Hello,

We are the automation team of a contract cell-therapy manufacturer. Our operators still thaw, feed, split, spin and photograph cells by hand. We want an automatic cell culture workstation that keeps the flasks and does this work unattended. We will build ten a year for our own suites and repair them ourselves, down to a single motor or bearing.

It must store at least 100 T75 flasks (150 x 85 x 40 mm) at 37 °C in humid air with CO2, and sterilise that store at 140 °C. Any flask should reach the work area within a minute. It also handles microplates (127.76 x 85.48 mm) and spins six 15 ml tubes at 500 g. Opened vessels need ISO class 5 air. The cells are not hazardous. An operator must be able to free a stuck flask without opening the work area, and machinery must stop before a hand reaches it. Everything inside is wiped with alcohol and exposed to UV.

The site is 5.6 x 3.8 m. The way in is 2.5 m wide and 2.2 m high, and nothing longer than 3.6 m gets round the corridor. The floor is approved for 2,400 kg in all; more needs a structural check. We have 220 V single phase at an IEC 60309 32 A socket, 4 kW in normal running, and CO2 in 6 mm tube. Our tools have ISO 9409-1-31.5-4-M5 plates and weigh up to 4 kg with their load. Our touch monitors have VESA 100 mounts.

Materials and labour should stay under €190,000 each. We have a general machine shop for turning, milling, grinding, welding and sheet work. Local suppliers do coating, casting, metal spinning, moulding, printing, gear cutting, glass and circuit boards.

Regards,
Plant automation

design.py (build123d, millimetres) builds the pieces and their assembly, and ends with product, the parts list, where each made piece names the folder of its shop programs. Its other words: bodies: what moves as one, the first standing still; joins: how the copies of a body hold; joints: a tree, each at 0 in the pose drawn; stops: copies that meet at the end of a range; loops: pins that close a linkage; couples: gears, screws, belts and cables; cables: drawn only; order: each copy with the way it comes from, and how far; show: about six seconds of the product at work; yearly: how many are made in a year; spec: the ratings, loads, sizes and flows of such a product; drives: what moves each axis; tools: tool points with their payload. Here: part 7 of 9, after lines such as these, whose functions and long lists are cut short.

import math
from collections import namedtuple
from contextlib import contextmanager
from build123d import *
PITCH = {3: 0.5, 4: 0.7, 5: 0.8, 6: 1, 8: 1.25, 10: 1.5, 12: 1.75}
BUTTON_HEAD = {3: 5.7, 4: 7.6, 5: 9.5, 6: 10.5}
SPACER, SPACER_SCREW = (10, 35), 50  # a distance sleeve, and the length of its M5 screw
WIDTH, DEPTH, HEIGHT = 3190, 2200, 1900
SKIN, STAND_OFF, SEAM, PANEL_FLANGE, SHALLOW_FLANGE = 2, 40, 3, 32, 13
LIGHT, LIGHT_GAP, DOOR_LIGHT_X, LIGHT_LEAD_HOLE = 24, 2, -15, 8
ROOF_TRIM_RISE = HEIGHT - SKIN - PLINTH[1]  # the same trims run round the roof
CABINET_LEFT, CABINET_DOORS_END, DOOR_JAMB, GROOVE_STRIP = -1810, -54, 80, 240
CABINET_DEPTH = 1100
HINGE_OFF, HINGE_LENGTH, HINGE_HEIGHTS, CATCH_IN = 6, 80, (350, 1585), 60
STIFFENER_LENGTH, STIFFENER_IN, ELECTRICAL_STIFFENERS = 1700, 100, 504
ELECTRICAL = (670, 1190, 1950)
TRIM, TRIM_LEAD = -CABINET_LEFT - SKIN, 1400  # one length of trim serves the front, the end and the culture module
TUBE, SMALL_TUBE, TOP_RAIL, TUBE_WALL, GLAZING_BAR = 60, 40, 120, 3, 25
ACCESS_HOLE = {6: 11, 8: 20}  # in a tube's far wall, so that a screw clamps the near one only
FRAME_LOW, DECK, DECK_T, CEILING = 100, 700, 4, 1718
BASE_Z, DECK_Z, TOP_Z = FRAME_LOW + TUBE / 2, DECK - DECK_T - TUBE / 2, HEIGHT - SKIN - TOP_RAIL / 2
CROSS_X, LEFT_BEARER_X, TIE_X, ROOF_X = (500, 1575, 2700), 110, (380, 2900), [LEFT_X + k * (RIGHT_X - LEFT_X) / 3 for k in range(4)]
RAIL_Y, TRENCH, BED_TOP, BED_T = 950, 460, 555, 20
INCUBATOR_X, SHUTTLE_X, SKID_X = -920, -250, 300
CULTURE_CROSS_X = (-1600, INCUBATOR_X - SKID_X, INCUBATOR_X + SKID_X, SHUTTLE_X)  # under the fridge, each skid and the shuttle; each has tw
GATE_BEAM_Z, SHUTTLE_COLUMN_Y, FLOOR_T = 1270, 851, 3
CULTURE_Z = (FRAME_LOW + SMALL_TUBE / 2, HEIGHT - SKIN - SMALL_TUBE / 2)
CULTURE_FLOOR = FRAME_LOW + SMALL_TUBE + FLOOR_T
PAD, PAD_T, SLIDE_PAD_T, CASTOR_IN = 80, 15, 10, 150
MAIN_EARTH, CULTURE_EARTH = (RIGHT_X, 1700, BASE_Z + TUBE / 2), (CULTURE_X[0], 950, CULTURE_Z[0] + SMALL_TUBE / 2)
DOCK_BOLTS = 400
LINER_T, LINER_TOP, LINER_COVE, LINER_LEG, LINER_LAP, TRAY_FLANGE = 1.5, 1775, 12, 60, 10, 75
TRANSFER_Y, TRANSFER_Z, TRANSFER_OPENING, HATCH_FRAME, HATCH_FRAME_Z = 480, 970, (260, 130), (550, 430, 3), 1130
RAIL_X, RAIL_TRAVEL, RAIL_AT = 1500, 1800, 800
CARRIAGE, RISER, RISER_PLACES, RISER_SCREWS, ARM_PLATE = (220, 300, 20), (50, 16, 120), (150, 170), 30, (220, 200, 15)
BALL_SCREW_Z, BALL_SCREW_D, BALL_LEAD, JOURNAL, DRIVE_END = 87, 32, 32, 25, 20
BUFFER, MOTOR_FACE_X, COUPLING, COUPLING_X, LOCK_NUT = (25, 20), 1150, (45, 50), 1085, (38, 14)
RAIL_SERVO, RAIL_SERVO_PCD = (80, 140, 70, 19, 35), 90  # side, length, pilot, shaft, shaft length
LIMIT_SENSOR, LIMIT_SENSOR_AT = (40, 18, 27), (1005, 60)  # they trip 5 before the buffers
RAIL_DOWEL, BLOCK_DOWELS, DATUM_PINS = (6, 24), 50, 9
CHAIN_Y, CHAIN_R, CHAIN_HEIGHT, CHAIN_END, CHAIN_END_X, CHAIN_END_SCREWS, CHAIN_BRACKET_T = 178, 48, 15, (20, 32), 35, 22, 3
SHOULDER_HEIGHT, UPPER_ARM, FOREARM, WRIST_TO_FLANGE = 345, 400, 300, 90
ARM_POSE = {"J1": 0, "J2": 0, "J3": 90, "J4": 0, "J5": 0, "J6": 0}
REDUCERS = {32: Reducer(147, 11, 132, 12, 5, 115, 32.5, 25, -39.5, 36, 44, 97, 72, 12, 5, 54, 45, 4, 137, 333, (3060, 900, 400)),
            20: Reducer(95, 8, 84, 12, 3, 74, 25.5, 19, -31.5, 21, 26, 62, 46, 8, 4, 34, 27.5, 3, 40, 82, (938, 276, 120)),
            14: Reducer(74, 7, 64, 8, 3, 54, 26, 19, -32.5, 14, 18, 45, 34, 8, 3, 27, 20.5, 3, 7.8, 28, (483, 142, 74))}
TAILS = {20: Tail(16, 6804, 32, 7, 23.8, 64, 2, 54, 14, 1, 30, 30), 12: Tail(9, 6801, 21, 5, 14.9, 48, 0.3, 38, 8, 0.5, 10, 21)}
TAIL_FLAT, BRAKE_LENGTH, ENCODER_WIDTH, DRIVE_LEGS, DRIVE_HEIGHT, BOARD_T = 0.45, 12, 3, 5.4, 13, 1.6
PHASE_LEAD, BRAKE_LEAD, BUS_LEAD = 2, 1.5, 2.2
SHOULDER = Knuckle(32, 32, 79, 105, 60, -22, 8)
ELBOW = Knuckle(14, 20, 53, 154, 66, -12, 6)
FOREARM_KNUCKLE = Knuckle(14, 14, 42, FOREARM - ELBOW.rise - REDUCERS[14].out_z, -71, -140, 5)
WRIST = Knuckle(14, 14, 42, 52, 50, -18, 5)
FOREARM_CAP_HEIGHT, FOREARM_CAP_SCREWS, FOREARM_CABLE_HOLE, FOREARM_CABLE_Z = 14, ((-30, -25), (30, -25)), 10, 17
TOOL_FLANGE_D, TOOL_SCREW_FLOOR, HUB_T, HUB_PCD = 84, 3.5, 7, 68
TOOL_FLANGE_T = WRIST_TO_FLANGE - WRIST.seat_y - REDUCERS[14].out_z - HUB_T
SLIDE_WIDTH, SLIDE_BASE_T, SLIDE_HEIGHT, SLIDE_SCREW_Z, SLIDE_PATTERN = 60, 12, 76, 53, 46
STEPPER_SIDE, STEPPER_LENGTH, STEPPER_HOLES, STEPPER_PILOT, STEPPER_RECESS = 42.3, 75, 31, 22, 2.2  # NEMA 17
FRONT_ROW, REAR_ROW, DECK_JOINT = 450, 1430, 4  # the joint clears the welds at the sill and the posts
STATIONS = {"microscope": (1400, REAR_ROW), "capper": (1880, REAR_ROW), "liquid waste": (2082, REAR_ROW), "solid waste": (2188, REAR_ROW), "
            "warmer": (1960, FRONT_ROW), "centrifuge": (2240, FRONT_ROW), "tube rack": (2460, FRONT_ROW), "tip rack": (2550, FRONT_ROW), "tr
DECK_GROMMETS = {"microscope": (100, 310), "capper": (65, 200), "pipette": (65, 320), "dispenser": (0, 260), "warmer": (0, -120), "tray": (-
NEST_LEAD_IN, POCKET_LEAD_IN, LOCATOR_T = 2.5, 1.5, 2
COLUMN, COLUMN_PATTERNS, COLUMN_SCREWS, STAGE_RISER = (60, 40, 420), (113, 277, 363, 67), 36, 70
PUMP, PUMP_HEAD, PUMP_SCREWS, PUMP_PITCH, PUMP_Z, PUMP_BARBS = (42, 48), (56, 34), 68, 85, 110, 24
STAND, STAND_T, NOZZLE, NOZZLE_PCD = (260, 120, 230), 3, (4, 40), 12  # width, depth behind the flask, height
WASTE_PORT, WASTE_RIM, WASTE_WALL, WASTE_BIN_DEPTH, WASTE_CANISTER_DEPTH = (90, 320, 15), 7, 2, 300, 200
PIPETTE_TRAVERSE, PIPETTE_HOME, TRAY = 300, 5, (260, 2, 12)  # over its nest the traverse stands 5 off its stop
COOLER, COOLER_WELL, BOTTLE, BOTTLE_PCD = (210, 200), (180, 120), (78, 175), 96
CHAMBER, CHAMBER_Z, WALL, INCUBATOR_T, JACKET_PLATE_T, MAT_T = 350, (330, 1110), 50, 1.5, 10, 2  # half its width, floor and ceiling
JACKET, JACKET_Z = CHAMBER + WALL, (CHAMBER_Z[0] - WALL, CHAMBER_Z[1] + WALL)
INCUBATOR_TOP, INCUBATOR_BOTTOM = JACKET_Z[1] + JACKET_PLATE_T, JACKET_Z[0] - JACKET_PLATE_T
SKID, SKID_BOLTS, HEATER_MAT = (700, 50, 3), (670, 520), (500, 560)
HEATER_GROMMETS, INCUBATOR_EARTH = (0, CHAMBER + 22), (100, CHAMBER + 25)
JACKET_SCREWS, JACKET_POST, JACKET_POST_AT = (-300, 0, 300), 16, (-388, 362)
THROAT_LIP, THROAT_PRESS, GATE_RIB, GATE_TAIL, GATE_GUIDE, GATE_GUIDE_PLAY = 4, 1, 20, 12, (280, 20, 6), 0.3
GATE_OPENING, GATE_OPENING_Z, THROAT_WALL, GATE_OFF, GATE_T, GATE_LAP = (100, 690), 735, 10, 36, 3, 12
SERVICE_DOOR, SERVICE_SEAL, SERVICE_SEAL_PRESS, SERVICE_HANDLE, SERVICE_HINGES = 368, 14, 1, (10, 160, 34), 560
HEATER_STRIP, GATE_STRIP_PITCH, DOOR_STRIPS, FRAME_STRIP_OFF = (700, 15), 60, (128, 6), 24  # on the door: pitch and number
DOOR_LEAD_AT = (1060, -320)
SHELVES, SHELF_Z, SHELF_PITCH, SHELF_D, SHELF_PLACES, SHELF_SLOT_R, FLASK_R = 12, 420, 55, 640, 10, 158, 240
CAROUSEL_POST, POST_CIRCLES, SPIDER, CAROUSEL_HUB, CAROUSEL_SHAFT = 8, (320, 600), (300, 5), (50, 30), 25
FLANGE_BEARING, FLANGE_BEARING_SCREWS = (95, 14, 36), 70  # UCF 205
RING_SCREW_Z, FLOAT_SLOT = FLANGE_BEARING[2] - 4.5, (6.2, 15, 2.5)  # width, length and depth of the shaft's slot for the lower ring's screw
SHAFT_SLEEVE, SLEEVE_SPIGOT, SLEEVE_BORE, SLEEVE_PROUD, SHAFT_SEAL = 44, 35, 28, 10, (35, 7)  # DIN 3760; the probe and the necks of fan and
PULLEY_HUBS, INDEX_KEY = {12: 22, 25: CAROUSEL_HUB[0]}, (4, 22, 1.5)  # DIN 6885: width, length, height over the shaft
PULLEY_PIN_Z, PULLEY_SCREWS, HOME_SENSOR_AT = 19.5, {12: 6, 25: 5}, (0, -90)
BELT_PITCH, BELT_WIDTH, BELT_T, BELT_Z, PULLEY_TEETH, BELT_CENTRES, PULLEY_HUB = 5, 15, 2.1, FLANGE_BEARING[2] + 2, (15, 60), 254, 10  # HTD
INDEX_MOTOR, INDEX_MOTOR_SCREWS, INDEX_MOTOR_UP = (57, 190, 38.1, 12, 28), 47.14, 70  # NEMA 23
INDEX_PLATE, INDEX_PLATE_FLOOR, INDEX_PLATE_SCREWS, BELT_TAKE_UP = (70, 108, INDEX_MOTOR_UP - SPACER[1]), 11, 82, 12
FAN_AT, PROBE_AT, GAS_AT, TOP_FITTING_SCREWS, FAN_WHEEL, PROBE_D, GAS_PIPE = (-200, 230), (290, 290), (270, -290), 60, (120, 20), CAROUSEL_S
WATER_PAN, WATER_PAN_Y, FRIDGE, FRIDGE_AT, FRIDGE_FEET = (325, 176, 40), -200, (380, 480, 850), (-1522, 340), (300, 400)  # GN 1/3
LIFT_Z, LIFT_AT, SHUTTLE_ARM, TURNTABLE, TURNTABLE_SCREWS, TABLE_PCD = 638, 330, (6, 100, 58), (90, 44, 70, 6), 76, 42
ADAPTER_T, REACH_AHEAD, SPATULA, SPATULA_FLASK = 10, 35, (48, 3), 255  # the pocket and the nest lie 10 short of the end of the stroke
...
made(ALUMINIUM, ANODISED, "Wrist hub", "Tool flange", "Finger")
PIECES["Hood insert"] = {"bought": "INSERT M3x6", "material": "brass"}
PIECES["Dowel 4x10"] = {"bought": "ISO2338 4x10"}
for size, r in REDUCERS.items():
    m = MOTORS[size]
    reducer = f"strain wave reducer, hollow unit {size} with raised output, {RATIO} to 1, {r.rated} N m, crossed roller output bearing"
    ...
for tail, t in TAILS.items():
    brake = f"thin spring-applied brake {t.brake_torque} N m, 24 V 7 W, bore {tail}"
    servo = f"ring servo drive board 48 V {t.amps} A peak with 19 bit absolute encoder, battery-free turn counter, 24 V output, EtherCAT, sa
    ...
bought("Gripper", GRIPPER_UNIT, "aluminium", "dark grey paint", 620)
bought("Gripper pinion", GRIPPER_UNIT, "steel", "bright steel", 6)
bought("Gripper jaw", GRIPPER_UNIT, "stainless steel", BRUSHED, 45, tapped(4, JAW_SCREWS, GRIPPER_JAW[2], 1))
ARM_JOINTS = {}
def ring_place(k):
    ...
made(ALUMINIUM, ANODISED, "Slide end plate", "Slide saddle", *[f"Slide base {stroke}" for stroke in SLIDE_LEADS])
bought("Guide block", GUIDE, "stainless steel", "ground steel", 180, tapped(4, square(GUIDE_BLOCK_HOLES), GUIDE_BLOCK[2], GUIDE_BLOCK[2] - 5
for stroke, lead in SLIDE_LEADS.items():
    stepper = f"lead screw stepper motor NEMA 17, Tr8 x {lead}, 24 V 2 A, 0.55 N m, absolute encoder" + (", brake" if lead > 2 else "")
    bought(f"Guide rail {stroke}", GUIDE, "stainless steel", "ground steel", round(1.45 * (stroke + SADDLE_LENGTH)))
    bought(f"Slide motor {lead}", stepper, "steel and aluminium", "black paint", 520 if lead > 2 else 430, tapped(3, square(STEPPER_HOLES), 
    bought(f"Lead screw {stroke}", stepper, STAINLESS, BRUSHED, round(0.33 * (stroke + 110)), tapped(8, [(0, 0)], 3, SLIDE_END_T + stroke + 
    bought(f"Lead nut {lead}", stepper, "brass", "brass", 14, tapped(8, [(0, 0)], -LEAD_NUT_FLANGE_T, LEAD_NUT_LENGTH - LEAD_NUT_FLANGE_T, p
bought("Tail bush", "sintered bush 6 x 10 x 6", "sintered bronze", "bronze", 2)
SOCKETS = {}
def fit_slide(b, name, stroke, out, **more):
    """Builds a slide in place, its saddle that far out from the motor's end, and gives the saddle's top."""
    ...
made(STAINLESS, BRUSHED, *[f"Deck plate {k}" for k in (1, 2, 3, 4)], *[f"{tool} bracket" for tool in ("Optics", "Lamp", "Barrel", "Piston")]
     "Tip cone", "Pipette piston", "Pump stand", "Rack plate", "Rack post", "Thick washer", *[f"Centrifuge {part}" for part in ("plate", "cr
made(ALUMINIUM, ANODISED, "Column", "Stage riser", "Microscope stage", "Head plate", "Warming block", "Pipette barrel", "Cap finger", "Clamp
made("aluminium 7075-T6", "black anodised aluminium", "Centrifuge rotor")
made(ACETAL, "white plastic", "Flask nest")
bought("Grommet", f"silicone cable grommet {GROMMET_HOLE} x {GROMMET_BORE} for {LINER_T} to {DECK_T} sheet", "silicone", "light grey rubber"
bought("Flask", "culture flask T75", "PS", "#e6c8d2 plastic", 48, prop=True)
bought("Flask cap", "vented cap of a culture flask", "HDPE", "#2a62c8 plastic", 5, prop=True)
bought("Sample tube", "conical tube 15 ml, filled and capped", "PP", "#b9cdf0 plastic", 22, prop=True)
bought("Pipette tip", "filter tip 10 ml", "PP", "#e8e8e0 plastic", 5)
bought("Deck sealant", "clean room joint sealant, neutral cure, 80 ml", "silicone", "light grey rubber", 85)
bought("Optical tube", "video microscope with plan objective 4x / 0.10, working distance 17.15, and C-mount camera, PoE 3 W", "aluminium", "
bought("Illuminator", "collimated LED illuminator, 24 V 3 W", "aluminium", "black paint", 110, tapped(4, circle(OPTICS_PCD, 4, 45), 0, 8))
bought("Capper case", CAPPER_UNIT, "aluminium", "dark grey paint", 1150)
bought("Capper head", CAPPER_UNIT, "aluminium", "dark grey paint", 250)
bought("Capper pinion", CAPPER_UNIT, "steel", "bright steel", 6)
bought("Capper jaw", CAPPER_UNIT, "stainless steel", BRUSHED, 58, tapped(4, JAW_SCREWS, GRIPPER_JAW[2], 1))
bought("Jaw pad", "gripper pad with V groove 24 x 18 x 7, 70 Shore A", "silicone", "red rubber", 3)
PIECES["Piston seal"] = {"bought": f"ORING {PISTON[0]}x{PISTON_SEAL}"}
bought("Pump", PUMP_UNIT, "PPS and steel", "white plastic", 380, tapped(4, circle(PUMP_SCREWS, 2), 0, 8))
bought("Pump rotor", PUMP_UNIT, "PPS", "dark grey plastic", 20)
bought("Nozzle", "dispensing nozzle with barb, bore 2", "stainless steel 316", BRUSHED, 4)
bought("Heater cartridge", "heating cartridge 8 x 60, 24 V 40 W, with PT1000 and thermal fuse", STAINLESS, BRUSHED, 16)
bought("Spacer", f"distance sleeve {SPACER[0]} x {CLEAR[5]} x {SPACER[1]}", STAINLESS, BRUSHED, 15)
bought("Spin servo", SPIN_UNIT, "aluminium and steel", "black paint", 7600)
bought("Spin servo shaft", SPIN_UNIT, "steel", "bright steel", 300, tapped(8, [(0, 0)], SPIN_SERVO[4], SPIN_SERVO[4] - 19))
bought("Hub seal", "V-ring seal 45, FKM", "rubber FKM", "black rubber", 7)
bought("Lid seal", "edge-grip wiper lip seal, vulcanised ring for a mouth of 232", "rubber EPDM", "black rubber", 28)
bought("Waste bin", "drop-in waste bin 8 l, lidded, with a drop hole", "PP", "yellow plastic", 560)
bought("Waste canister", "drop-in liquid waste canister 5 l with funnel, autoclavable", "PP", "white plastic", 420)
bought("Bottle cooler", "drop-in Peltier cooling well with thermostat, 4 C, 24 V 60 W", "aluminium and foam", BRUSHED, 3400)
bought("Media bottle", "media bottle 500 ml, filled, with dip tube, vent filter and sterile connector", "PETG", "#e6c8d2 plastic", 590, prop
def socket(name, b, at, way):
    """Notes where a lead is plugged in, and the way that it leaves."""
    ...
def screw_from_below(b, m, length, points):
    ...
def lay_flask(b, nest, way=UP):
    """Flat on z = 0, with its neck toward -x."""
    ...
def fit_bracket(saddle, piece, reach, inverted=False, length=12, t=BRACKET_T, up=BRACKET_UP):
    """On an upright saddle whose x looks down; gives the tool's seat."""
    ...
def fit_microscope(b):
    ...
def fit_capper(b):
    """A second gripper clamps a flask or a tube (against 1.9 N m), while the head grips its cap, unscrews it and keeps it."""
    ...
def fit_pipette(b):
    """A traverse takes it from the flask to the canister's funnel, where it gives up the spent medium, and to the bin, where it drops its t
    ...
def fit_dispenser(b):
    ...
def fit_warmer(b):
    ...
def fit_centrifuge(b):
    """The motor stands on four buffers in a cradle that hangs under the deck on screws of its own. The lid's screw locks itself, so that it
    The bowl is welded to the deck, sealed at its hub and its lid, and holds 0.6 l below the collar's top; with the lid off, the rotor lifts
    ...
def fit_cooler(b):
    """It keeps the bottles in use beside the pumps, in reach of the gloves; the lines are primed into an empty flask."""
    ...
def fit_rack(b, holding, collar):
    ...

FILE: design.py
def fit_tray(b):
    with b.group("transfer tray", THROUGH_END) as g:
        g.put("Stage riser")
        saddle = fit_slide(g.at(Pos(0, 0, STAGE_RISER)), "tray", 300, 0)
        saddle.put("Transfer tray")
        saddle.screws(5, 12, square(SLIDE_PATTERN), TRAY[1])
    screw_from_below(b, 5, 16, square(SLIDE_PATTERN))


def fit_stations(at):
    fit_microscope(at["microscope"])
    fit_capper(at["capper"])
    fit_pipette(at["pipette"])
    fit_dispenser(at["dispenser"])
    fit_cooler(at["cooler"])
    for name, piece in (("solid waste", "Waste bin"), ("liquid waste", "Waste canister")):  # both lift out through the second rear door
        at[name].put(piece, way=[[0, 0, WASTE_BIN_DEPTH + 60], [0, RAIL_Y - REAR_ROW, 0], THROUGH_END[1]], rests="Deck plate 4-1")
    fit_warmer(at["warmer"])
    fit_centrifuge(at["centrifuge"])
    fit_rack(at["tube rack"], "Sample tube", 0)
    fit_rack(at["tip rack"], "Pipette tip", 6)
    fit_tray(at["tray"])


# ---------------------------------------------------------------- culture module: pieces and order

made(SHEET_STEEL, WHITE, "Culture floor")
made(STAINLESS, BRUSHED, "Skid", "Incubator bottom", "Incubator top", "Incubator gate", "Gate guide", "Wall gate", "Chamber floor", "Chamber ceiling", "Chamber corner", "Chamber gate wall",
     "Jacket corner", "Jacket gate wall", "Jacket post", "Shelf locator", "Service door", "Door lining", "Door handle", "Shuttle arm", "Spatula", *[f"Carousel {part}" for part in ("shelf", "post", "spider", "hub", "shaft")])
made("stainless steel 430", BRUSHED, "Door frame")  # ferritic, for the doors' magnetic gaskets
made(ALUMINIUM, ANODISED, "Reach adapter", "Index motor plate")
made(STAINLESS, BRUSHED, "Shaft sleeve")
bought("Shaft seal", "rotary shaft lip seal {} x {} x {}, FKM with a PTFE-faced lip, for 200 C".format(CAROUSEL_SHAFT, *SHAFT_SEAL), "rubber FKM", "black rubber", 6)
for name, grams in (("Wall", 1900), ("Gate", 1600), ("Roof", 1800), ("Door", 1400)):
    bought(f"{name} insulation", f"mineral wool slab 80 kg/m3, cut to the {name.lower()}'s drawing", "mineral wool felt", "#c8b878 felt", grams)
bought("Heater mat", "self-adhesive foil heater 500 x 560, 230 V 600 W, with thermostat and thermal fuse", "aluminium and glass cloth", "#b5452a plastic", 700)
# Two strips on the gate, six in the door and four behind its frame hold them at 38 C, over the dew point of 36 C at 95%; that takes about 20, 36 and 40 W in a room of 22 C
bought("Heater strip", "self-adhesive foil heater {} x {}, 24 V 16 W, with thermostat and thermal fuse".format(*HEATER_STRIP), "aluminium and glass cloth", "#b5452a plastic", 28)
bought("Gate throat", "moulded throat and wiper seal 690 x 100, for 140 C", "rubber FKM", "black rubber", 1500)
bought("Wall throat", "moulded throat and wiper seal 260 x 130", "rubber EPDM", "light grey rubber", 620)
bought("Door seal", "hollow magnetic door gasket 14 wide, for 140 C", "rubber FKM", "black rubber", 380)
BEARING_UNIT, INDEX_UNIT = "stainless square flange ball bearing unit 205, bore 25, for 200 C", "geared stepper motor NEMA 23, 20 to 1, 15 N m, keyed shaft, brake, multi-turn absolute encoder, 24 V 2 A"
FAN_UNIT, TABLE_UNIT = "oven fan motor with long shaft in a lip-sealed neck, 230 V 15 W", "worm rotary stage 70, 90 to 1, with stepper motor and absolute encoder, 24 V 1.5 A"
bought("Flange bearing", BEARING_UNIT, "stainless steel", "grey steel", 720)
bought("Flange bearing ring", BEARING_UNIT, "stainless steel", "bright steel", 105, tapped(6, [(0, RING_SCREW_Z)], 17, CAROUSEL_SHAFT / 2, Plane.XZ))
PULLEYS = [f"Pulley {teeth}x{bore}" for teeth, bore in zip(PULLEY_TEETH, (INDEX_MOTOR[3], CAROUSEL_SHAFT))]
for name, teeth, bore, grams in zip(PULLEYS, PULLEY_TEETH, (INDEX_MOTOR[3], CAROUSEL_SHAFT), (25, 330)):
    bought(name, f"toothed pulley HTD 5M for {BELT_WIDTH} belt, {teeth} teeth, bored {bore}, with {'pin holes' if bore == CAROUSEL_SHAFT else 'keyway'}", "aluminium", ANODISED, grams,
           tapped(PULLEY_SCREWS[bore], [(0, PULLEY_SCREW_Z)], PULLEY_HUBS[bore] / 2, bore / 2, Plane.XZ))
bought("Carousel belt", f"toothed belt HTD 700-5M-{BELT_WIDTH}", "rubber CR", "black rubber", 35)
bought("Index motor", INDEX_UNIT, "steel and aluminium", "black paint", 2600)
bought("Index motor shaft", INDEX_UNIT, "steel", "bright steel", 52)
bought("Fan motor", FAN_UNIT, "steel and copper", "zinc steel", 520)
bought("Fan shaft", FAN_UNIT, STAINLESS, BRUSHED, 28)
bought("Fan wheel", "radial fan wheel 120 x 20, bore 6", STAINLESS, BRUSHED, 160, tapped(6, [(0, FAN_WHEEL[1] / 2)], 9, 3, Plane.XZ))
bought("Gas probe", "CO2, humidity and PT1000 probe for 180 C, 24 V, RS-485", STAINLESS, BRUSHED, 240)
bought("Gas valve", "CO2 solenoid valve with sterile filter and lance, normally closed, 24 V 3 W", STAINLESS, BRUSHED, 190)
bought("Water pan", "gastronorm pan GN 1/3, 40 deep", STAINLESS, BRUSHED, 580)
bought("Reagent fridge", "laboratory refrigerator 60 l, 2 to 8 C, 230 V 120 W", "steel and foam", "white paint", 32000, tapped(8, square(*FRIDGE_FEET), 0, 20))
bought("Turntable base", TABLE_UNIT, "aluminium and steel", "black paint", 1100, tapped(6, square(TURNTABLE_SCREWS), 0, 16))
bought("Turntable", TABLE_UNIT, "bronze", "bright steel", 480, tapped(4, circle(TABLE_PCD, 4, 45), TURNTABLE[1] + TURNTABLE[3], TURNTABLE[1] + TURNTABLE[3] - 8))
LIFT_SEAT = facing((SHUTTLE_X, SHUTTLE_COLUMN_Y - TUBE / 2 - SLIDE_PAD_T, LIFT_Z), FRONT, DOWN)
WALL_GATE_SEAT = facing((WALL_GATE_X, TRANSFER_Y + 150, GATE_BEAM_Z - TUBE / 2 - SLIDE_PAD_T), DOWN, FRONT)


def set_screw(b, m, length, z, shaft, travel=None):
    """From the front, onto a shaft on the bench's axis."""
    b.at(Plane.XZ.location).screws(m, length, [(0, z)], shaft / 2 + length, kind="Set", travel=travel)


def pin_hub(b, hub, z):
    """Two dowels in one reamed cross hole; a stop of 18 N m asks 720 N of each."""
    for side in (-1, 1):
        b.put("Dowel 6x24", facing((side * CAROUSEL_HUB[0] / 2, 0, z), (-side, 0, 0)), [[30 * side, 0, 0], [0, -2 * JACKET, 0]], press=["Carousel shaft-1", hub])


def incubator_wall(side, half):
    """The place of what is drawn face down on the right (0), rear (1) or left (2) side."""
    return Rot(0, 0, 90 * side) * facing((half, 0, 0), LEFT, UP)


def heater_strips(b, ys, **joins):
    """Side by side on z = 0, each fed from the one before it."""
    for pair in zip(ys, ys[1:]):
        cable(3, b.run(0, *[(HEATER_STRIP[0] / 2 - 20, y + side * HEATER_STRIP[1] / 2, MAT_T) for y, side in zip(pair, (1, -1))]))
    return b.several("Heater strip", grid([0], ys), **joins)


def fit_incubator_shell(b):
    """Welded from the bottom plate up."""
    bottom, inner = b.put("Incubator bottom", Pos(0, 0, INCUBATOR_BOTTOM)), CHAMBER + INCUBATOR_T
    for turn in (0, 180):
        b.put("Skid", Rot(0, 0, turn) * facing((SKID_X, 0, 0), RIGHT, REAR), DOWN, weld=bottom)
    foot = b.put("Shaft sleeve", Pos(0, 0, JACKET_Z[0]), weld=bottom)
    b.put("Roof insulation", Pos(0, 0, JACKET_Z[0]), glue=bottom)
    with b.group("chamber") as g:
        corner = g.put("Chamber corner", incubator_wall(1, inner))
        walls = [corner, g.put("Chamber gate wall", incubator_wall(0, inner), RIGHT, weld=corner)]
        sheets = [g.put("Chamber floor", Pos(0, 0, CHAMBER_Z[0] - INCUBATOR_T), DOWN, weld=[*walls, foot]), g.put("Chamber ceiling", Pos(0, 0, CHAMBER_Z[1]), weld=walls)]
        for side in (1, 2):
            g.at(incubator_wall(side, inner)).put("Heater mat", way=DOWN, glue=corner)
    hanging = [Pos(*spot, JACKET_Z[1]) * FLIP for spot in SLEEVE_PLACES]
    sleeves = [b.put("Shaft sleeve", place, weld=sheets[1]) for place in hanging]  # they also hold the ceiling up
    post = b.put("Jacket post", Pos(*JACKET_POST_AT), weld=bottom)
    with b.group("jacket gate wall", RIGHT) as g:
        jacket = g.put("Jacket gate wall", incubator_wall(0, JACKET), RIGHT, weld=bottom)
        g.put("Gate guide", Pos(JACKET, GATE_SLIDE_AT[1], GATE_OPENING_Z - GATE_OPENING[1] / 2 - GATE_LAP - GATE_TAIL + 2), RIGHT, weld=jacket)
        g.at(incubator_wall(0, JACKET - INCUBATOR_T)).put("Gate insulation", glue=jacket)
    with b.group("incubator top") as g:
        top = g.put("Incubator top", Pos(0, 0, JACKET_Z[1]), weld=[jacket, post, *sleeves])
        g.put("Roof insulation", Pos(0, 0, CHAMBER_Z[1] + 2 * INCUBATOR_T), DOWN, glue=top)
    with b.at(facing((0, -CHAMBER - SKIN, 0), REAR, UP)).group("heated frame", DOWN) as g:
        front = g.put("Door frame", weld=[top, bottom, *walls, *sheets, jacket])
        middle, ends = g.at(Pos(CHAMBER_MIDDLE, 0, SKIN)), []
        for k, half in enumerate((CHAMBER, CHAMBER_HIGH / 2) * 2):
            side = middle.at(Rot(0, 0, 90 * k))
            heater_strips(side, [half + FRAME_STRIP_OFF], glue=front)
            ends += [side.point(x, half + FRAME_STRIP_OFF, MAT_T) for x in row(-HEATER_STRIP[0], 2)]
        for link in zip(ends[1::2], ends[2::2]):
            cable(3, floor.run(0, *link))
    for sleeve, place in zip([foot, *sleeves], [Pos(0, 0, JACKET_Z[0]), *hanging]):
        b.at(place).put("Shaft seal", Pos(0, 0, WALL + SLEEVE_PROUD - SHAFT_SEAL[1]), press=sleeve)
    b.put("Gate throat", facing((CHAMBER, 0, GATE_OPENING_Z), RIGHT, UP), RIGHT, glue=[walls[1], jacket])
    outside = [b.at(incubator_wall(side, JACKET + INCUBATOR_T)) for side in (1, 2)]
    with b.group("jacket corner", (-1, 1, 0)) as g:
        corner = g.put("Jacket corner", incubator_wall(1, JACKET + INCUBATOR_T))
        for side in (1, 2):
            g.at(incubator_wall(side, JACKET)).put("Wall insulation", glue=corner)
    for face in outside:
        face.screws(4, 10, jacket_screws(), 0, DOWN)
    for y in HEATER_GROMMETS:
        outside[0].put("Grommet", Pos(CHAMBER_MIDDLE, y) * FLIP, DOWN, 40, snap=corner)
    b.screws(6, 10, [INCUBATOR_EARTH], INCUBATOR_TOP)
    return front


def fit_carousel(b):
    turning = b.at(body="carousel")
    with turning.group("carousel", FRONT, 2 * JACKET) as g:
        posts = g.several("Carousel post", post_places(), SHELF_Z - 5)
        shelves = []
        for k in range(SHELVES):
            tier = g.at(Pos(0, 0, SHELF_Z + k * SHELF_PITCH))
            shelves.append(tier.put("Carousel shelf", Pos(0, 0, -INCUBATOR_T), travel=CHAMBER_HIGH, weld=posts))
            tier.put("Shelf locator", travel=CHAMBER_HIGH, weld=shelves[-1])
        for place, shelf in ((Pos(0, 0, CAROUSEL_ENDS[0]) * Rot(0, 180, 0), shelves[0]), (Pos(0, 0, CAROUSEL_ENDS[1]), shelves[-1])):
            g.at(place).put("Carousel hub", Pos(0, 0, SPIDER[1]), weld=g.at(place).put("Carousel spider", weld=shelf))
        for shelf, place in ((2, 7), (5, 8), (8, 7), (11, 6)):
            slot = g.at(Rot(0, 0, 180 + 360 * place / SHELF_PLACES) * Pos(-FLASK_R, 0, SHELF_Z + shelf * SHELF_PITCH))
            lay_flask(slot, shelves[shelf], [[0, 0, 2 * LOCATOR_T], [200 * v for v in slot.way(LEFT)]])
    turning.put("Carousel shaft", travel=1100)
    for k, z in enumerate(HUB_PIN_Z[:2], 1):
        pin_hub(turning, f"Carousel hub-{k}", z)
    bottom, top = b.at(Pos(0, 0, INCUBATOR_BOTTOM) * Rot(0, 180, 0)), b.at(Pos(0, 0, INCUBATOR_TOP))
    for end in (bottom, top):
        end.unit({"Flange bearing": None, "Flange bearing ring": "carousel"})
        end.screws(10, 25, square(FLANGE_BEARING_SCREWS), FLANGE_BEARING[1])
    set_screw(bottom.at(body="carousel"), 6, 5, RING_SCREW_Z, CAROUSEL_SHAFT - 2 * FLOAT_SLOT[2] + PITCH[6])  # locked half a turn off the slot's floor, so that the lower bearing floats
    set_screw(top.at(body="carousel"), 6, 5, RING_SCREW_Z, CAROUSEL_SHAFT)
    top.joint("carousel", "hinge", "carousel")
    stand = top.at(Pos(-BELT_CENTRES, 0))
    stand.put("Index motor plate")
    stand.screws(8, 20, circle(INDEX_PLATE_SCREWS, 2, 90), INDEX_PLATE_FLOOR, travel=60)
    wheels = [stand.at(Pos(0, 0, BELT_Z), "index pulley"), top.at(Pos(0, 0, BELT_Z), "carousel")]
    pulleys = [wheel.put(piece) for wheel, piece in zip(wheels, PULLEYS)]
    pin_hub(turning, pulleys[1], HUB_PIN_Z[2])
    belt = top.put("Carousel belt", Pos(0, 0, BELT_Z) * Rot(0, 0, 90))
    stand.several("Spacer", square(INDEX_MOTOR_SCREWS), INDEX_PLATE[2])
    motor = stand.unit({"Index motor": None, "Index motor shaft": "index pulley"}, Pos(0, 0, INDEX_MOTOR_UP) * FLIP)
    stand.screws(5, SPACER_SCREW, square(INDEX_MOTOR_SCREWS), INDEX_MOTOR_UP + 5)
    set_screw(wheels[0], 6, 5, PULLEY_SCREW_Z, INDEX_MOTOR[3])
    wheels[1].at(Plane.XZ.location).screws(5, SPACER_SCREW, [(0, PULLEY_SCREW_Z)], CAROUSEL_SHAFT / 2 + SPACER_SCREW)  # tight on the shaft; its head is the home flag
    home = top.at(Pos(*HOME_SENSOR_AT) * Rot(0, 0, 90))  # once a turn the sensor checks the drum against the motor's encoder
    home.put("Spacer")
    home.put("Limit sensor", Pos(0, 0, SPACER[1]))
    home.screws(5, SPACER_SCREW, [(0, 0)], SPACER[1] + 10)
    socket("carousel home", home, (-LIMIT_SENSOR[0] / 2, 0, SPACER[1] + 15), LEFT)
    stand.joint("index pulley", "hinge", "index pulley", at=(0, 0, INDEX_MOTOR_UP))
    COUPLES.append({"follows": "index pulley", "drive": "carousel", "between": pulleys, "belt": belt})
    drive("carousel", motor, 10, 15, 30, True)  # as much as the belt bears; at 80 to 1 the full drum has 10 times the motor's inertia
    socket("carousel", stand, (0, 0, INDEX_MOTOR_UP + INDEX_MOTOR[1] + 5), UP)


def fit_climate(top):
    fan, probe, gas = (top.at(Pos(*spot)) for spot in TOP_OPENINGS)
    motor = fan.unit({"Fan motor": None, "Fan shaft": "fan"})
    fan.put("Fan wheel", Pos(0, 0, -FAN_DROP), DOWN, body="fan")
    set_screw(fan.at(body="fan"), 6, 5, FAN_WHEEL[1] / 2 - FAN_DROP, 6)
    fan.joint("fan", "hinge", "fan")
    drive("fan", motor, 0.02, 0.03, 9000)
    probe.put("Gas probe")
    gas.put("Gas valve")
    for name, fitting, high in (("fan", fan, 62), ("gas probe", probe, 30), ("gas valve", gas, 60)):
        fitting.screws(5, 12, circle(TOP_FITTING_SCREWS, 2), 4)
        socket(name, fitting, (0, 0, high), UP)


def line_service_door(b, door, heated=False):
    b.put("Door handle", Pos(CHAMBER_MIDDLE - SERVICE_HANDLE[1] / 2, SERVICE_DOOR - 50) * FLIP, DOWN, weld=door)
    b.put("Door insulation", Pos(0, 0, SKIN), glue=door)
    with b.group(f"{b.body} lining") as g:
        lining = g.put("Door lining", Pos(0, 0, PANEL_FLANGE), weld=door)
        if heated:
            heater_strips(g.at(Pos(CHAMBER_MIDDLE, 0, PANEL_FLANGE) * FLIP), row(*DOOR_STRIPS), glue=lining)
    b.put("Hole plug", Pos(*DOOR_LEAD_AT) * FLIP, DOWN, 30, snap=door)
    b.put("Door seal", Pos(0, 0, PANEL_FLANGE + INCUBATOR_T), REAR, 2 * JACKET, glue=lining)


def fit_incubator(b):
    with b.group("incubator", [[0, 0, 10], [0, -1200, 0]]) as g:
        front = fit_incubator_shell(g)
        top = g.at(Pos(0, 0, INCUBATOR_TOP))
        fit_climate(top)
        g.put("Water pan", Pos(0, WATER_PAN_Y, CHAMBER_Z[0]), rests="Chamber floor-1")
        fit_carousel(g)
        saddle = fit_slide(top.at(Pos(*GATE_SLIDE_AT) * Rot(0, 0, 90)), "incubator gate", 120, 0)
        gate = saddle.put("Incubator gate", Pos(0, 0, GATE_T) * FLIP, [[0, 0, GATE_TAIL], [150, 0, 0]])
        saddle.screws(5, 12, square(SLIDE_PATTERN), GATE_T)
        face = g.at(facing((JACKET + 2 * GATE_T, 0, GATE_OPENING_Z), RIGHT, UP), saddle.body)
        heater_strips(face, row(GATE_STRIP_PITCH, 2), glue=gate)
        socket("gate heater", face, (HEATER_STRIP[0] / 2, GATE_STRIP_PITCH / 2, MAT_T), RIGHT)
        hang_door(g.at(Pos(0, -CHAMBER - STAND_OFF) * FRONT_FACE), "Service door", "service door", -SERVICE_DOOR, 1, front, heights=row(SERVICE_HINGES, 2, CHAMBER_MIDDLE),
                  fittings=lambda bench, door: line_service_door(bench, door, heated=True), after={"left door": 90, "right door": 90})
        stop("service door", 0, "Door seal-1", front)
    b.screws(8, 20, square(*SKID_BOLTS), CULTURE_FLOOR + SKID[2])
    nuts_behind(b, square(*SKID_BOLTS), CULTURE_FLOOR - FLOOR_T)

def fit_shuttle(b):
    t, _, up = SHUTTLE_ARM
    seat = fit_bracket(fit_slide(b.at(LIFT_SEAT), "shuttle lift", 660, LIFT_AT), "Shuttle arm", SHUTTLE_REACH, length=16, t=t, up=up)
    stage = seat.unit({"Turntable base": None, "Turntable": "shuttle table"}, Pos(0, 0, t))
    seat.screws(6, 20, square(TURNTABLE_SCREWS), 0, DOWN)
    seat.joint("shuttle turn", "hinge", "shuttle table", span=(-3, 183), at=(0, 0, t + TURNTABLE[1]))
    drive("shuttle turn", stage, 2, 4, 60, True)  # no brake: its worm locks itself
    socket("shuttle turn", seat, ((TURNTABLE[0] - STEPPER_SIDE) / 2, TURNTABLE[0] / 2 + 60, t + TURNTABLE[1] / 2), REAR)
    table = seat.at(Pos(0, 0, t + TURNTABLE[1] + TURNTABLE[3]) * Rot(0, 0, 180), "shuttle table")
    table.put("Reach adapter")
    table.screws(4, 10, circle(TABLE_PCD, 4, 45), ADAPTER_T - 4.5)
    saddle = fit_slide(table.at(Pos(REACH_AHEAD, 0, ADAPTER_T)), "shuttle reach", 300, 0, after={"incubator gate": 120})  # turned round, it waits for the wall gate instead
    with saddle.group("spatula") as g:
        spatula = g.put("Spatula")
        g.several("Dowel 4x10", SPATULA_PINS, press=spatula)
    saddle.screws(5, 12, square(SLIDE_PATTERN), SPATULA[1])
    TOOLS.append({"on": spatula, "at": saddle.point(SPATULA_FLASK, 0, SPATULA[1]), "payload_kg": 0.3})


def fit_wall_gate(b):
    b.put("Wall throat", facing((TUBE, TRANSFER_Y, TRANSFER_OPENING_AT[0]), LEFT, UP), LEFT, glue="Left liner-1")
    saddle = fit_slide(b.at(WALL_GATE_SEAT), "wall gate", 300, 300)
    saddle.put("Wall gate", way=REAR)
    saddle.screws(5, 12, square(SLIDE_PATTERN), GATE_T, path=[[0, 0, -20], [0, 400, 0], [-300, 0, 0]])


def nuts_behind(b, points, z):
    b.several("Nut M8", points, z - 6.8, DOWN)


def fit_culture_module(b):
    """It is levelled, then bolted and dowelled to the main frame at the base and at the roof."""
    fit_wall_gate(b)
    with b.group("culture module", LEFT) as g:
        weld_frame(g, CULTURE_TUBES)
        castors = fit_castors(g, {f"Culture cross rail-{k + 1}": grid([x], (CASTOR_IN, CABINET_DEPTH - CASTOR_IN)) for k, x in enumerate(CULTURE_CROSS_X)})
        base, front = g.at(Pos(0, 0, CULTURE_FLOOR - FLOOR_T)), g.at(FRONT_FACE * CARCASS)
        plate = base.put("Culture floor", way=FRONT, travel=CABINET_DEPTH, weld=["Culture rail-1", "Culture rail-2", "Culture cross rail-2", "Culture cross rail-3"])
        front.put("Front trim", Pos(0, -TRIM), DOWN, weld="Culture rail-1")
        front.put("Front trim", Pos(ROOF_TRIM_RISE, -TRIM), DOWN, weld="Culture rail-3")
        for start, post in ((CULTURE_LONG[0], "Culture post-1"), (-DOOR_JAMB, "Culture post-3")):
            front.put("Door jamb", Pos(0, start), DOWN, weld=post)
        g.at(LIFT_SEAT).several("Slide pad", circle(2 * slide_fixings(660)[-1][0] - SLIDE_PATTERN, 2), -SLIDE_PAD_T, weld="Shuttle column-1")
        fit_earth_boss(g, CULTURE_EARTH, "Culture cross rail-5")  # the last weld before coating
        g.several("Levelling castor", castors, way=DOWN)
        base.put("Grommet", Pos(*FLOOR_GROMMET, FLOOR_T), snap=plate)
        fit_boards(base, CULTURE_BOARDS, plate)
        fit_shuttle(g)
        fit_incubator(g.at(Pos(INCUBATOR_X, TRANSFER_Y)))
        base.put("Reagent fridge", Pos(*FRIDGE_AT, FLOOR_T), FRONT, CABINET_DEPTH)
        base.screws(8, 20, square(*FRIDGE_FEET, *FRIDGE_AT), 0, DOWN)
    for z in CULTURE_Z:
        dock, bolts = b.at(facing((0, CABINET_DEPTH / 2, z), RIGHT, REAR)), circle(DOCK_BOLTS, 2)
        screw_from_tube(dock, bolts, 8)
        drill_near_wall(dock.at(FLIP), bolts, 8, SMALL_TUBE)
        nuts_behind(dock, bolts, -TUBE_WALL)
        for face, d, way in ((0, RAIL_DOWEL[0], UP), (0, RAIL_DOWEL[0], DOWN), (-SMALL_TUBE, ACCESS_HOLE[6], DOWN)):
            drill_frame(dock, [(0, 0)], face, d, way=way)
        dock.put("Dowel 6x24", Pos(0, 0, -RAIL_DOWEL[1] / 2), DOWN, 80, press=[tube_at(dock.point(0, 0, side)) for side in (-1, 1)])


# ---------------------------------------------------------------- electrical cabinet and boards: pieces and order

made(SHEET_STEEL, WHITE, "Board tray", *[f"Cabinet {part}" for part in ("floor", "roof", "back", "rear side", "docking side", "front")])
made("galvanised steel DX51D", "zinc steel", "Mounting plate")
made("FR4", "green plastic", "Station board")
PIECES["Standoff"] = {"bought": f"STANDOFF M3x{STANDOFF[1]}"}
bought("DIN rail", "top-hat rail 35 x 7.5, 900 long", "steel", "zinc steel", 310)
bought("Mains gland", "snap-in cord gland with clamp, for a hole of 20", "PA6", "grey plastic", 10)
bought("Mains plug", "mains plug IEC 60309, 2 poles and earth, 230 V 32 A", "PA6", "blue plastic", 190)
ISOLATOR_UNIT = "panel-mount load-break isolator switch with lockable handle, 2 poles, 230 V 32 A, shrouded terminals"
bought("Isolator", ISOLATOR_UNIT, "PA6 case", "yellow plastic", 220)
bought("Isolator handle", ISOLATOR_UNIT, "PA6", "red plastic", 30)
for name, (sold_as, _, rail_number, _, grams) in DEVICES.items():
    bought(name, f"{sold_as}, for top-hat rail", "PA6 case", ("light grey plastic", "grey plastic", "dark grey plastic")[rail_number], grams)
SWITCHGEAR = {}  # copy: its place along its rail, and the rail
MOUNTING_FACE = floor.at(Pos(*CABINET_AT) * facing((CABINET_T + MOUNTING_PLATE[2], 0, 0), RIGHT, REAR))


def fit_boards(b, spots, sheet):
    b.several("Standoff", standoffs(spots), way=DOWN, press=sheet)
    for spot in spots:
        board = b.put("Station board", Pos(*spot, STANDOFF[1]))
        for plug, (x, y) in PLUGS.items():
            socket(f"{board} {plug}", b, (spot[0] + x, spot[1] + y, STANDOFF[1] + BOARD_T), UP)
    b.screws(3, 8, standoffs(spots), STANDOFF[1] + BOARD_T)


def fit_board_tray(b):
    rails = b.at(Pos(0, 0, BASE_Z + TUBE / 2))
    rivet_nuts(rails, BOARD_TRAY_SCREWS)
    with rails.group("board tray", [[0, 0, 5], [WIDTH - CROSS_X[1] + 100, 0, 0]]) as g:
        fit_boards(g, MAIN_BOARDS, g.put("Board tray"))
    rails.screws(5, 12, BOARD_TRAY_SCREWS, SKIN)


def fit_switchgear(b):
    rivet_nuts(b, [*din_screws(), EARTH_STUD], sheet="Mounting plate-1")
    rails = b.several("DIN rail", grid([0], DIN_HEIGHTS))
    b.screws(5, 12, din_screws(), 1)
    b.screws(5, 12, [EARTH_STUD])
    ends = [25 - DIN_SCREWS / 2] * len(rails)
    for name, (_, (w, _, _), number, count, _) in DEVICES.items():
        for _ in range(count):
            x = ends[number] + w / 2
            SWITCHGEAR[b.put(name, Pos(x, DIN_HEIGHTS[number]), snap=rails[number])] = (x, number)
            ends[number] += w + DEVICE_GAP


def fit_cabinet(b):
    cabinet, docking = b.at(Pos(*CABINET_AT)), facing((0, DEPTH - SKIN + CABINET_T, 0), FRONT, RIGHT)
    with cabinet.group("electrical cabinet", REAR) as g:
        world = g.at(g.frame.inverse())
        base = g.put("Cabinet floor", Pos(0, 0, FRAME_LOW))
        castors = fit_castors(g, {base: square(470, 1000, CABINET_INSIDE[0][1] / 2)})
        back = g.put("Cabinet back", facing((0, 0, 0), RIGHT, UP), LEFT, weld=base)
        sides = [world.put("Cabinet docking side", docking, FRONT, weld=[base, back]), world.put("Cabinet rear side", Pos(0, ELECTRICAL[1] - CABINET_T) * docking, REAR, weld=[base, back])]
        roof = g.put("Cabinet roof", Pos(0, 0, ELECTRICAL[2]) * FLIP, weld=[back, *sides])
        world.at(MOUNTING_FACE.frame).put("Mounting plate", Rot(0, 180, 0), weld=back)
        front = world.at(END_FACE * Pos(0, CABINET_AT[1]))
        frame = front.put("Cabinet front", CARCASS, DOWN, weld=[base, roof, *sides])
        g.several("Levelling castor", castors, way=DOWN)
        world.at(docking).several("Grommet", LOW_GROMMETS + HIGH_GROMMETS, CABINET_T, snap=sides[0])
        gland = g.at(facing((0, MAINS_GLAND[1], MAINS_GLAND[0]), RIGHT))
        gland.put("Mains gland", way=DOWN, snap=back)
    dock = b.at(facing((0, DEPTH - SKIN, 0), FRONT, RIGHT))
    screw_from_tube(dock, CABINET_BOLTS, 8)
    nuts_behind(dock, CABINET_BOLTS, -CABINET_T - CABINET_FLOOR_T)
    fit_switchgear(MOUNTING_FACE)
    switch = cabinet.at(facing((ISOLATOR_AT[0], ELECTRICAL[1] / 2, ISOLATOR_AT[1]), REAR, RIGHT))
    rivet_nuts(switch, circle(ISOLATOR_SCREWS, 2), sheet=sides[1])
    switch.joint("isolator", "hinge", "isolator", holds_by=switch.unit({"Isolator": None, "Isolator handle": "isolator"}))
    switch.screws(5, 12, circle(ISOLATOR_SCREWS, 2), 4)
    cabinet.put("Mains plug", facing((-MAINS_PLUG_BEHIND, MAINS_GLAND[1], MAINS_PLUG[0] / 2), LEFT))
    front = b.at(front.frame)
    for body, run in (("near electrical door", 1), ("far electrical door", -1)):
        catch, middle = fit_catch(front, -run * CATCH_IN, base), -run * ELECTRICAL_DOOR / 2
        locks = {f"{body} {end} lock": 90 for end in ("lower", "upper")}

        def fittings(g, door):
            stiffen(g, door, *row(ELECTRICAL_STIFFENERS, 2, middle))
            fit_earth_boss(g, (DOOR_EARTH[0], -run * DOOR_EARTH[1], SKIN), door)

        door = hang_door(front, "Electrical door", body, run - run * ELECTRICAL_DOOR, run, frame, Pos(0, middle), fittings=fittings, after=locks)
        for lock, height, turn in zip(locks, LOCK_HEIGHTS, (180, 0)):
            seat = front.at(Pos(height, middle) * Rot(0, 0, turn), body)
            parts = [seat.copy("Cam lock", weld=door), seat.copy("Lock spindle", body=lock)]
            seat.joint(lock, "hinge", lock, holds_by=seat.step(parts, UP, 20))  # the body is welded on before coating, and the spindle goes in here
        fit_door_furniture(front, door, body, (TRANSFER_Z, middle), catch)
        front.at(body=body).several("Vent filter", shifted(vent_places(), y=middle), way=DOWN, snap=door)
    front.put("Electrical light", CARCASS * Pos(CABINET_LIGHT_Z, 0, -LIGHT), DOWN, glue=frame)


# ---------------------------------------------------------------- cables

BEND, LEAD_D, OVER_INCUBATOR = 3, 5, 1500  # BEND: least radius, in diameters
LOW_WAYS = iter([spot for x, z in LOW_GROMMETS for spot in shifted(circle(19, 6), x, z)])
HIGH_WAYS = iter([spot for x, z in HIGH_GROMMETS for spot in grid(row(8, 3, x), [z])])
DECK_WAYS = {name: iter(shifted(shifted(circle(18, 6, 90), *spot), *STATIONS[name])) for name, spot in DECK_GROMMETS.items()}


def legs(start, axes, *ends):
    """Corners from start, along one axis after the other to the coordinates given."""
    corners = [list(start)]
    for axis, end in zip(axes, ends):
        corners.append([end if a == axis else v for a, v in zip("xyz", corners[-1])])
    return corners


def lay(d, *stretches, finish="black rubber"):
    """A stretch is a list of corners on the frame, or (body, corners); the cable hangs free from one to the next."""
    cable(d, *[Bench(body=s[0]).run(BEND * d, *s[1]) if isinstance(s, tuple) else floor.run(BEND * d, *s) for s in stretches], finish=finish)


def out_of(name, length, axes="", *ends):
    return [SOCKETS[name].point(), *legs(SOCKETS[name].point(0, 0, length), axes, *ends)]


def carried(name, length, axes="", *ends):
    return SOCKETS[name].body, out_of(name, length, axes, *ends)


def onto(board, plug, z=LANE_Z):
    return legs(SOCKETS[f"Station board-{board} {plug}"].point(), "z", z)[::-1]


def device_face(copy):
    (x, number), (_, _, deep) = SWITCHGEAR[copy], DEVICES[copy[:-2]][1]
    return MOUNTING_FACE.point(x, DIN_HEIGHTS[number], deep)


def to_cabinet(corners, copy, axes, ways=LOW_WAYS):
    """Goes on along the axes named into line with the next free grommet, and through it to the front of a device."""
    way, face = dict(zip("xz", next(ways))), device_face(copy)
    return corners[:-1] + legs(corners[-1], axes + "yzx", *[way[a] for a in axes], face[1], face[2], face[0])


def through_deck(corners, station, z=LANE_Z):
    x, y = next(DECK_WAYS[station])
    return corners + [[x, y, corners[-1][2]], [x, y, z]]


def wire_cabinet():
    used = {}

    def terminal(copy, lane):
        (x, number), (w, h, _) = SWITCHGEAR[copy], DEVICES[copy[:-2]][1]
        side = math.copysign(1, lane - DIN_HEIGHTS[number])
        used[copy, side] = used.get((copy, side), -1) + 1
        return legs((x - w / 2 + 3.5 + 5.5 * used[copy, side], DIN_HEIGHTS[number] + side * h / 2, WIRE_OUT - 10), "y", lane)

    breakers, lanes = [f"Circuit breaker-{k}" for k in (1, 2, 3, 4)], [z - 200 for z in DIN_HEIGHTS]
    for chain, finish in (
            (["Mains filter-1", *breakers], "brown plastic"), ([breakers[0], "Control supply-1"], "brown plastic"), ([breakers[1], "Terminal row-1"], "brown plastic"),
            ([breakers[2], "Heater relay-1"], "brown plastic"), ([breakers[3], "Contactor-1", "Contactor-2", "Arm supply-1", "Servo amplifier-2", "Servo amplifier-1"], "brown plastic"),
            (["Contactor-2", "Contactor-3"], "brown plastic"), (["PLC-1", "Contactor-3"], "blue plastic"),
            (["Arm supply-1", "Arm breaker-1", "Contactor-4", "Contactor-5", "Arm controller-1", "Terminal row-1", "Image computer-1"], "blue plastic"),
            (["Control supply-1", "Terminal row-1", "Safety relay-1", "PLC-1", "Heater relay-1"], "blue plastic"),
            (["Control supply-1", "Contactor-1", "Contactor-2", "Terminal row-1"], "blue plastic"), (["Contactor-2", "Safety relay-1", "Contactor-1"], "blue plastic"),
            (["Safety relay-1", "Contactor-4", "Contactor-5", "Safety relay-1"], "blue plastic"),
            *[(["Safety relay-1", unit], "orange plastic") for unit in ("Servo amplifier-1", "Servo amplifier-2", "Arm controller-1")],
            (["Image computer-1", "PLC-1", "Servo amplifier-1", "Servo amplifier-2", "Arm controller-1"], "green plastic")):
        for pair in zip(chain, chain[1:]):
            a, b = sorted(pair, key=lambda copy: SWITCHGEAR[copy][1])
            first, second = lanes[SWITCHGEAR[a][1]], lanes[max(SWITCHGEAR[a][1], SWITCHGEAR[b][1] - 1)]
            start, end = terminal(a, first), terminal(b, second)[::-1]
            beside = [[-DIN_RAIL[0] / 2 - 20, lane, WIRE_OUT - 10] for lane in (first, second) if first != second]
            if not beside and abs(start[0][0] - end[0][0]) < 8 * BEND and SWITCHGEAR[a][1] != SWITCHGEAR[b][1]:
                start[1][1], end[0][1] = first + 40, first - 40
            cable(4, MOUNTING_FACE.run(4 * BEND, *start, *beside, *end), finish=finish)
    back, half = CABINET_T + MOUNTING_PLATE[2], ISOLATOR[0] / 2
    plug, (inlet, over) = (MAINS_GLAND[1], MAINS_PLUG[0] / 2, -back - MAINS_PLUG_BEHIND), terminal("Mains filter-1", DIN_HEIGHTS[0] + 120)
    cable(MAINS_CORD, MOUNTING_FACE.run(MAINS_CORD * BEND, *legs(plug, "zyzy", plug[2] / 2, MAINS_GLAND[0], ISOLATOR_AT[0] - back, ISOLATOR_AT[1] - half)))
    cable(10, MOUNTING_FACE.run(10 * BEND, *legs((MAINS_GLAND[1], ISOLATOR_AT[1] + half, ISOLATOR_AT[0] - back), "yz", over[1], inlet[2]), over, inlet))
    earth = terminal("Terminal row-1", EARTH_STUD[1])
    cable(4, MOUNTING_FACE.run(4 * BEND, earth[0], *legs(earth[1], "xz", EARTH_STUD[0] + BUTTON_HEAD[5] / 2, 0)), finish="yellow plastic")
    stud, x = MOUNTING_FACE.point(EARTH_STUD[0], EARTH_STUD[1] - BUTTON_HEAD[5] / 2), WIDTH - STAND_OFF
    for body, y in zip(("near electrical door", "far electrical door"), row(2 * DOOR_EARTH[1], 2, CABINET_AT[1])):  # the doors' earth straps
        strap = legs((x, y, DOOR_EARTH[0] - BUTTON_HEAD[6] / 2), "xz", x - 30, DOOR_EARTH[0] - 80)
        lay(4, (body, strap), legs((x - 200, y, DOOR_EARTH[0] - 80), "zyx", stud[2], stud[1], stud[0]), finish="yellow plastic")

def wire_arm():
    """Two cores of 2 mm2 and a shielded signal lead run side by side. Their crimped contacts go into the plugs after threading."""

    def harness(stretches):
        for x, colour in zip(row(BUS_LEAD, 3), ("red", "green", "black")):
            lay(BUS_LEAD, *stretches(x), finish=f"{colour} plastic")

    def into_liner(joint, side, x):
        """From a drive's socket round into the hollow shaft, and out at its far end."""
        seat, z, t, size = ARM_JOINTS[joint]
        return seat.body, [seat.point(*p) for p in legs((x, side * t.socket, z), "zyz", z - t.socket / 2 - 1, 0, rim_level(size))]

    def in_link(joint, k, *corners):
        link = ARM_JOINTS[joint][0].at(ring_place(k).inverse())
        return link.body, [link.point(*p) for p in corners]

    def to_drive(joint, k, under, x, side=-1, aside=0):
        _, z, t, _ = ARM_JOINTS[joint]
        back = k.seat_y + z - t.socket / 2 - 3
        return in_link(joint, k, (x, 0, 3), (x, 0, under), *legs((x + aside, back, under), "zy", k.rise + side * t.socket, k.seat_y + z))

    def through_upper_arm(x):
        upper, (elbow, corners) = ARM_JOINTS["J2"][0].at(Pos(0, 0, REDUCERS[32].out_z) * Rot(0, 0, ARM_POSE["J2"])), into_liner("J3", 1, x)
        return ("upper arm", [upper.point(*p) for p in legs((x, 0, 15), "zyz", 26, UPPER_ARM, 15)]), (elbow, corners[::-1])

    seat, z, t, _ = ARM_JOINTS["J1"]
    inlet, chain_y, link = seat.point(0, -t.socket, z), RAIL_Y + CHAIN_Y, CHAIN_END_X + CHAIN_END[0] / 2
    low, high = (BED_TOP + z + CHAIN_HEIGHT / 2 for z in (LINER_T, CHAIN_SEAT))
    lay(8, ("carriage", legs(inlet, "zyzyx", DECK + 20, RAIL_Y + RISER_PLACES[1] / 2, high, chain_y, inlet[0] + link)))
    lay(CHAIN_HEIGHT, ("carriage", legs((inlet[0] + link, chain_y, high), "xzx", inlet[0] + link + 2 * CHAIN_R, low, inlet[0] + link)),
        legs((RAIL_X + 2 * link, chain_y, low), "x", RAIL_X + link))
    lay(8, to_cabinet(legs((RAIL_X + link, chain_y, low), "xy", RAIL_X - 100, REAR_ROW), "Arm controller-1", "zx"))
    y, j4, hand = ELBOW.seat_y + ARM_JOINTS["J3"][1], -ARM_JOINTS["J4"][1], ARM_JOINTS["J6"][0].at(Pos(0, 0, REDUCERS[14].out_z + HUB_T))
    harness(lambda x: (into_liner("J1", 1, x), to_drive("J2", SHOULDER, 30, -x)))
    harness(lambda x: (into_liner("J2", 1, x), *through_upper_arm(x)))
    harness(lambda x: [in_link("J3", ELBOW, *legs((x, y, ELBOW.rise - TAILS[20].socket), "yzyz", y - 22, j4 + 15, -TAILS[12].socket, j4))])
    harness(lambda x: (into_liner("J4", 1, x), to_drive("J5", FOREARM_KNUCKLE, FOREARM_CABLE_Z, x)))
    harness(lambda x: (into_liner("J5", 1, x), to_drive("J6", WRIST, FOREARM_CABLE_Z, x, 1, 3)))
    harness(lambda x: (into_liner("J6", -1, x), ("hand", [hand.point(x, 0, z) for z in (0, TOOL_FLANGE_T - 3)])))


def feed_board(board):
    """In the culture module the lead slants over to the lane through the bulkhead."""
    corners = out_of(f"Station board-{board} in", 50)
    if board > len(MAIN_BOARDS):
        x, _, z = corners[-1]
        corners.append([x + TUBE, CULTURE_LANE_Y, z])
    lay(8, to_cabinet(corners, "Terminal row-1", "zx"))


def wire_stations():
    scope, capper, pipette = (STATIONS[name][0] + DECK_GROMMETS[name][0] for name in ("microscope", "capper", "pipette"))
    for station, board, plug, corners in (
            ("tray", 1, "motor 1", out_of("tray", 20)), ("warmer", 1, "load 1", out_of("warmer", 20)), ("warmer", 1, "motor 2", out_of("centrifuge lid", 20)),
            *[("dispenser", 2, f"motor {k}", out_of(f"pump {k}", 30)) for k in (1, 2, 3)],
            ("capper", 3, "motor 1", out_of("capper lift", 35)), ("capper", 4, "probe", out_of("vessel clamp", 30)),
            ("pipette", 1, "motor 3", out_of("pipette traverse", 30, "y", REAR_ROW + 320)), ("microscope", 4, "motor 1", out_of("stage x", 25, "y", REAR_ROW + 300)),
            ("microscope", 4, "motor 3", out_of("focus", 30, "x", scope)), ("microscope", 4, "load 1", out_of("illuminator", 25, "x", scope))):
        lay(LEAD_D, through_deck(corners, station) + onto(board, plug))
    for station, board, plug, moving, anchor in (
            ("capper", 3, "probe", carried("capper head", 30, "xz", capper, DECK + 330), legs((capper, REAR_ROW + 130, DECK + 330), "z", DECK + 380)),
            ("pipette", 3, "motor 2", carried("pipette lift", 30, "yz", REAR_ROW + 350, DECK + 600), legs((pipette - 100, REAR_ROW + 380, DECK + 440), "z", DECK + 300)),
            ("pipette", 3, "motor 3", carried("plunger", 30, "xz", pipette, DECK + 750), legs((pipette + 20, REAR_ROW + 140, DECK + 420), "z", DECK + 460)),
            ("microscope", 4, "motor 2", carried("stage y", 20, "z", DECK + 270), legs((scope + 100, REAR_ROW + 320, DECK + 270), "z", DECK + 90))):
        lay(LEAD_D, moving, through_deck(anchor, station) + onto(board, plug))
    anchor = legs((scope - 20, REAR_ROW + 120, DECK + 70), "y", REAR_ROW + 200)
    lay(LEAD_D, carried("microscope camera", 15), to_cabinet(through_deck(anchor, "microscope", TRUNK_Z + 100), "Image computer-1", "zx"))
    lay(8, to_cabinet(out_of("centrifuge", 50), "Servo amplifier-2", "zx"))
    lay(4, to_cabinet(out_of("imbalance", 25), "Servo amplifier-2", "zx"))
    lay(LEAD_D, to_cabinet(out_of("cooler", 40, "y", BOARD_TRAY_Y), "Terminal row-1", "zx"))
    lay(10, to_cabinet(legs((RAIL_X + MOTOR_FACE_X + RAIL_SERVO[1] + 5, RAIL_Y, BED_TOP + BALL_SCREW_Z), "xzx", TIE_X[1] - 65, 480, 3050), "Servo amplifier-1", "zx"))
    first, second = ([(RAIL_X + end, RAIL_Y + y + 4, BED_TOP + 2) for end in row(LIMIT_SENSOR[0], 2, x)] for x, y in SENSOR_PLACES)
    lay(4, [first[1], second[0]])  # the two limit sensors are in series
    lay(4, to_cabinet(legs(second[1], "xzx", TIE_X[1] - 65, 460, 3050), "Servo amplifier-1", "zx"))
    feed_board(FED_BOARDS[0])
    lay(LEAD_D, to_cabinet(out_of("Station board-1 in", 70), "PLC-1", "zx"), finish="green plastic")
    for board in range(1, 6):
        across = legs((RAIL_X - 100, BOARD_TRAY_Y, LANE_Z), "y", CULTURE_BOARDS[0][1]) if board == 4 else []
        d, finish = (LEAD_D, "green plastic") if board + 1 in FED_BOARDS else (8, "black rubber")
        lay(d, onto(board, "out")[::-1] + across + onto(board + 1, "in"), finish=finish)
    stand = floor.at(Pos(*STATIONS["dispenser"], DECK))
    for k, ((x, z), nozzle) in enumerate(zip(PUMP_PLACES, sorted(circle(NOZZLE_PCD, 3, -90)))):
        inlet, outlet = (legs(stand.point(x + side, STAND[1] - PUMP_HEAD[1] / 2, z + PUMP_HEAD[0] / 2 + 8), "z", DECK + STAND[2] + 40) for side in row(PUMP_BARBS, 2))
        bottle = (*shifted(sorted(circle(BOTTLE_PCD, 3, 90)), *STATIONS["cooler"])[2 - k], DECK + BOTTLE[1] - COOLER_WELL[1])
        over = inlet[1][2] + 50 - 15 * k
        lay(4, legs(inlet[0], "z", over) + legs(bottle, "z", over)[::-1], finish="white rubber")  # media tubes of 3 ml
        lay(4, outlet + legs(stand.point(*nozzle, STAND[2] + 12), "z", outlet[1][2])[::-1], finish="white rubber")
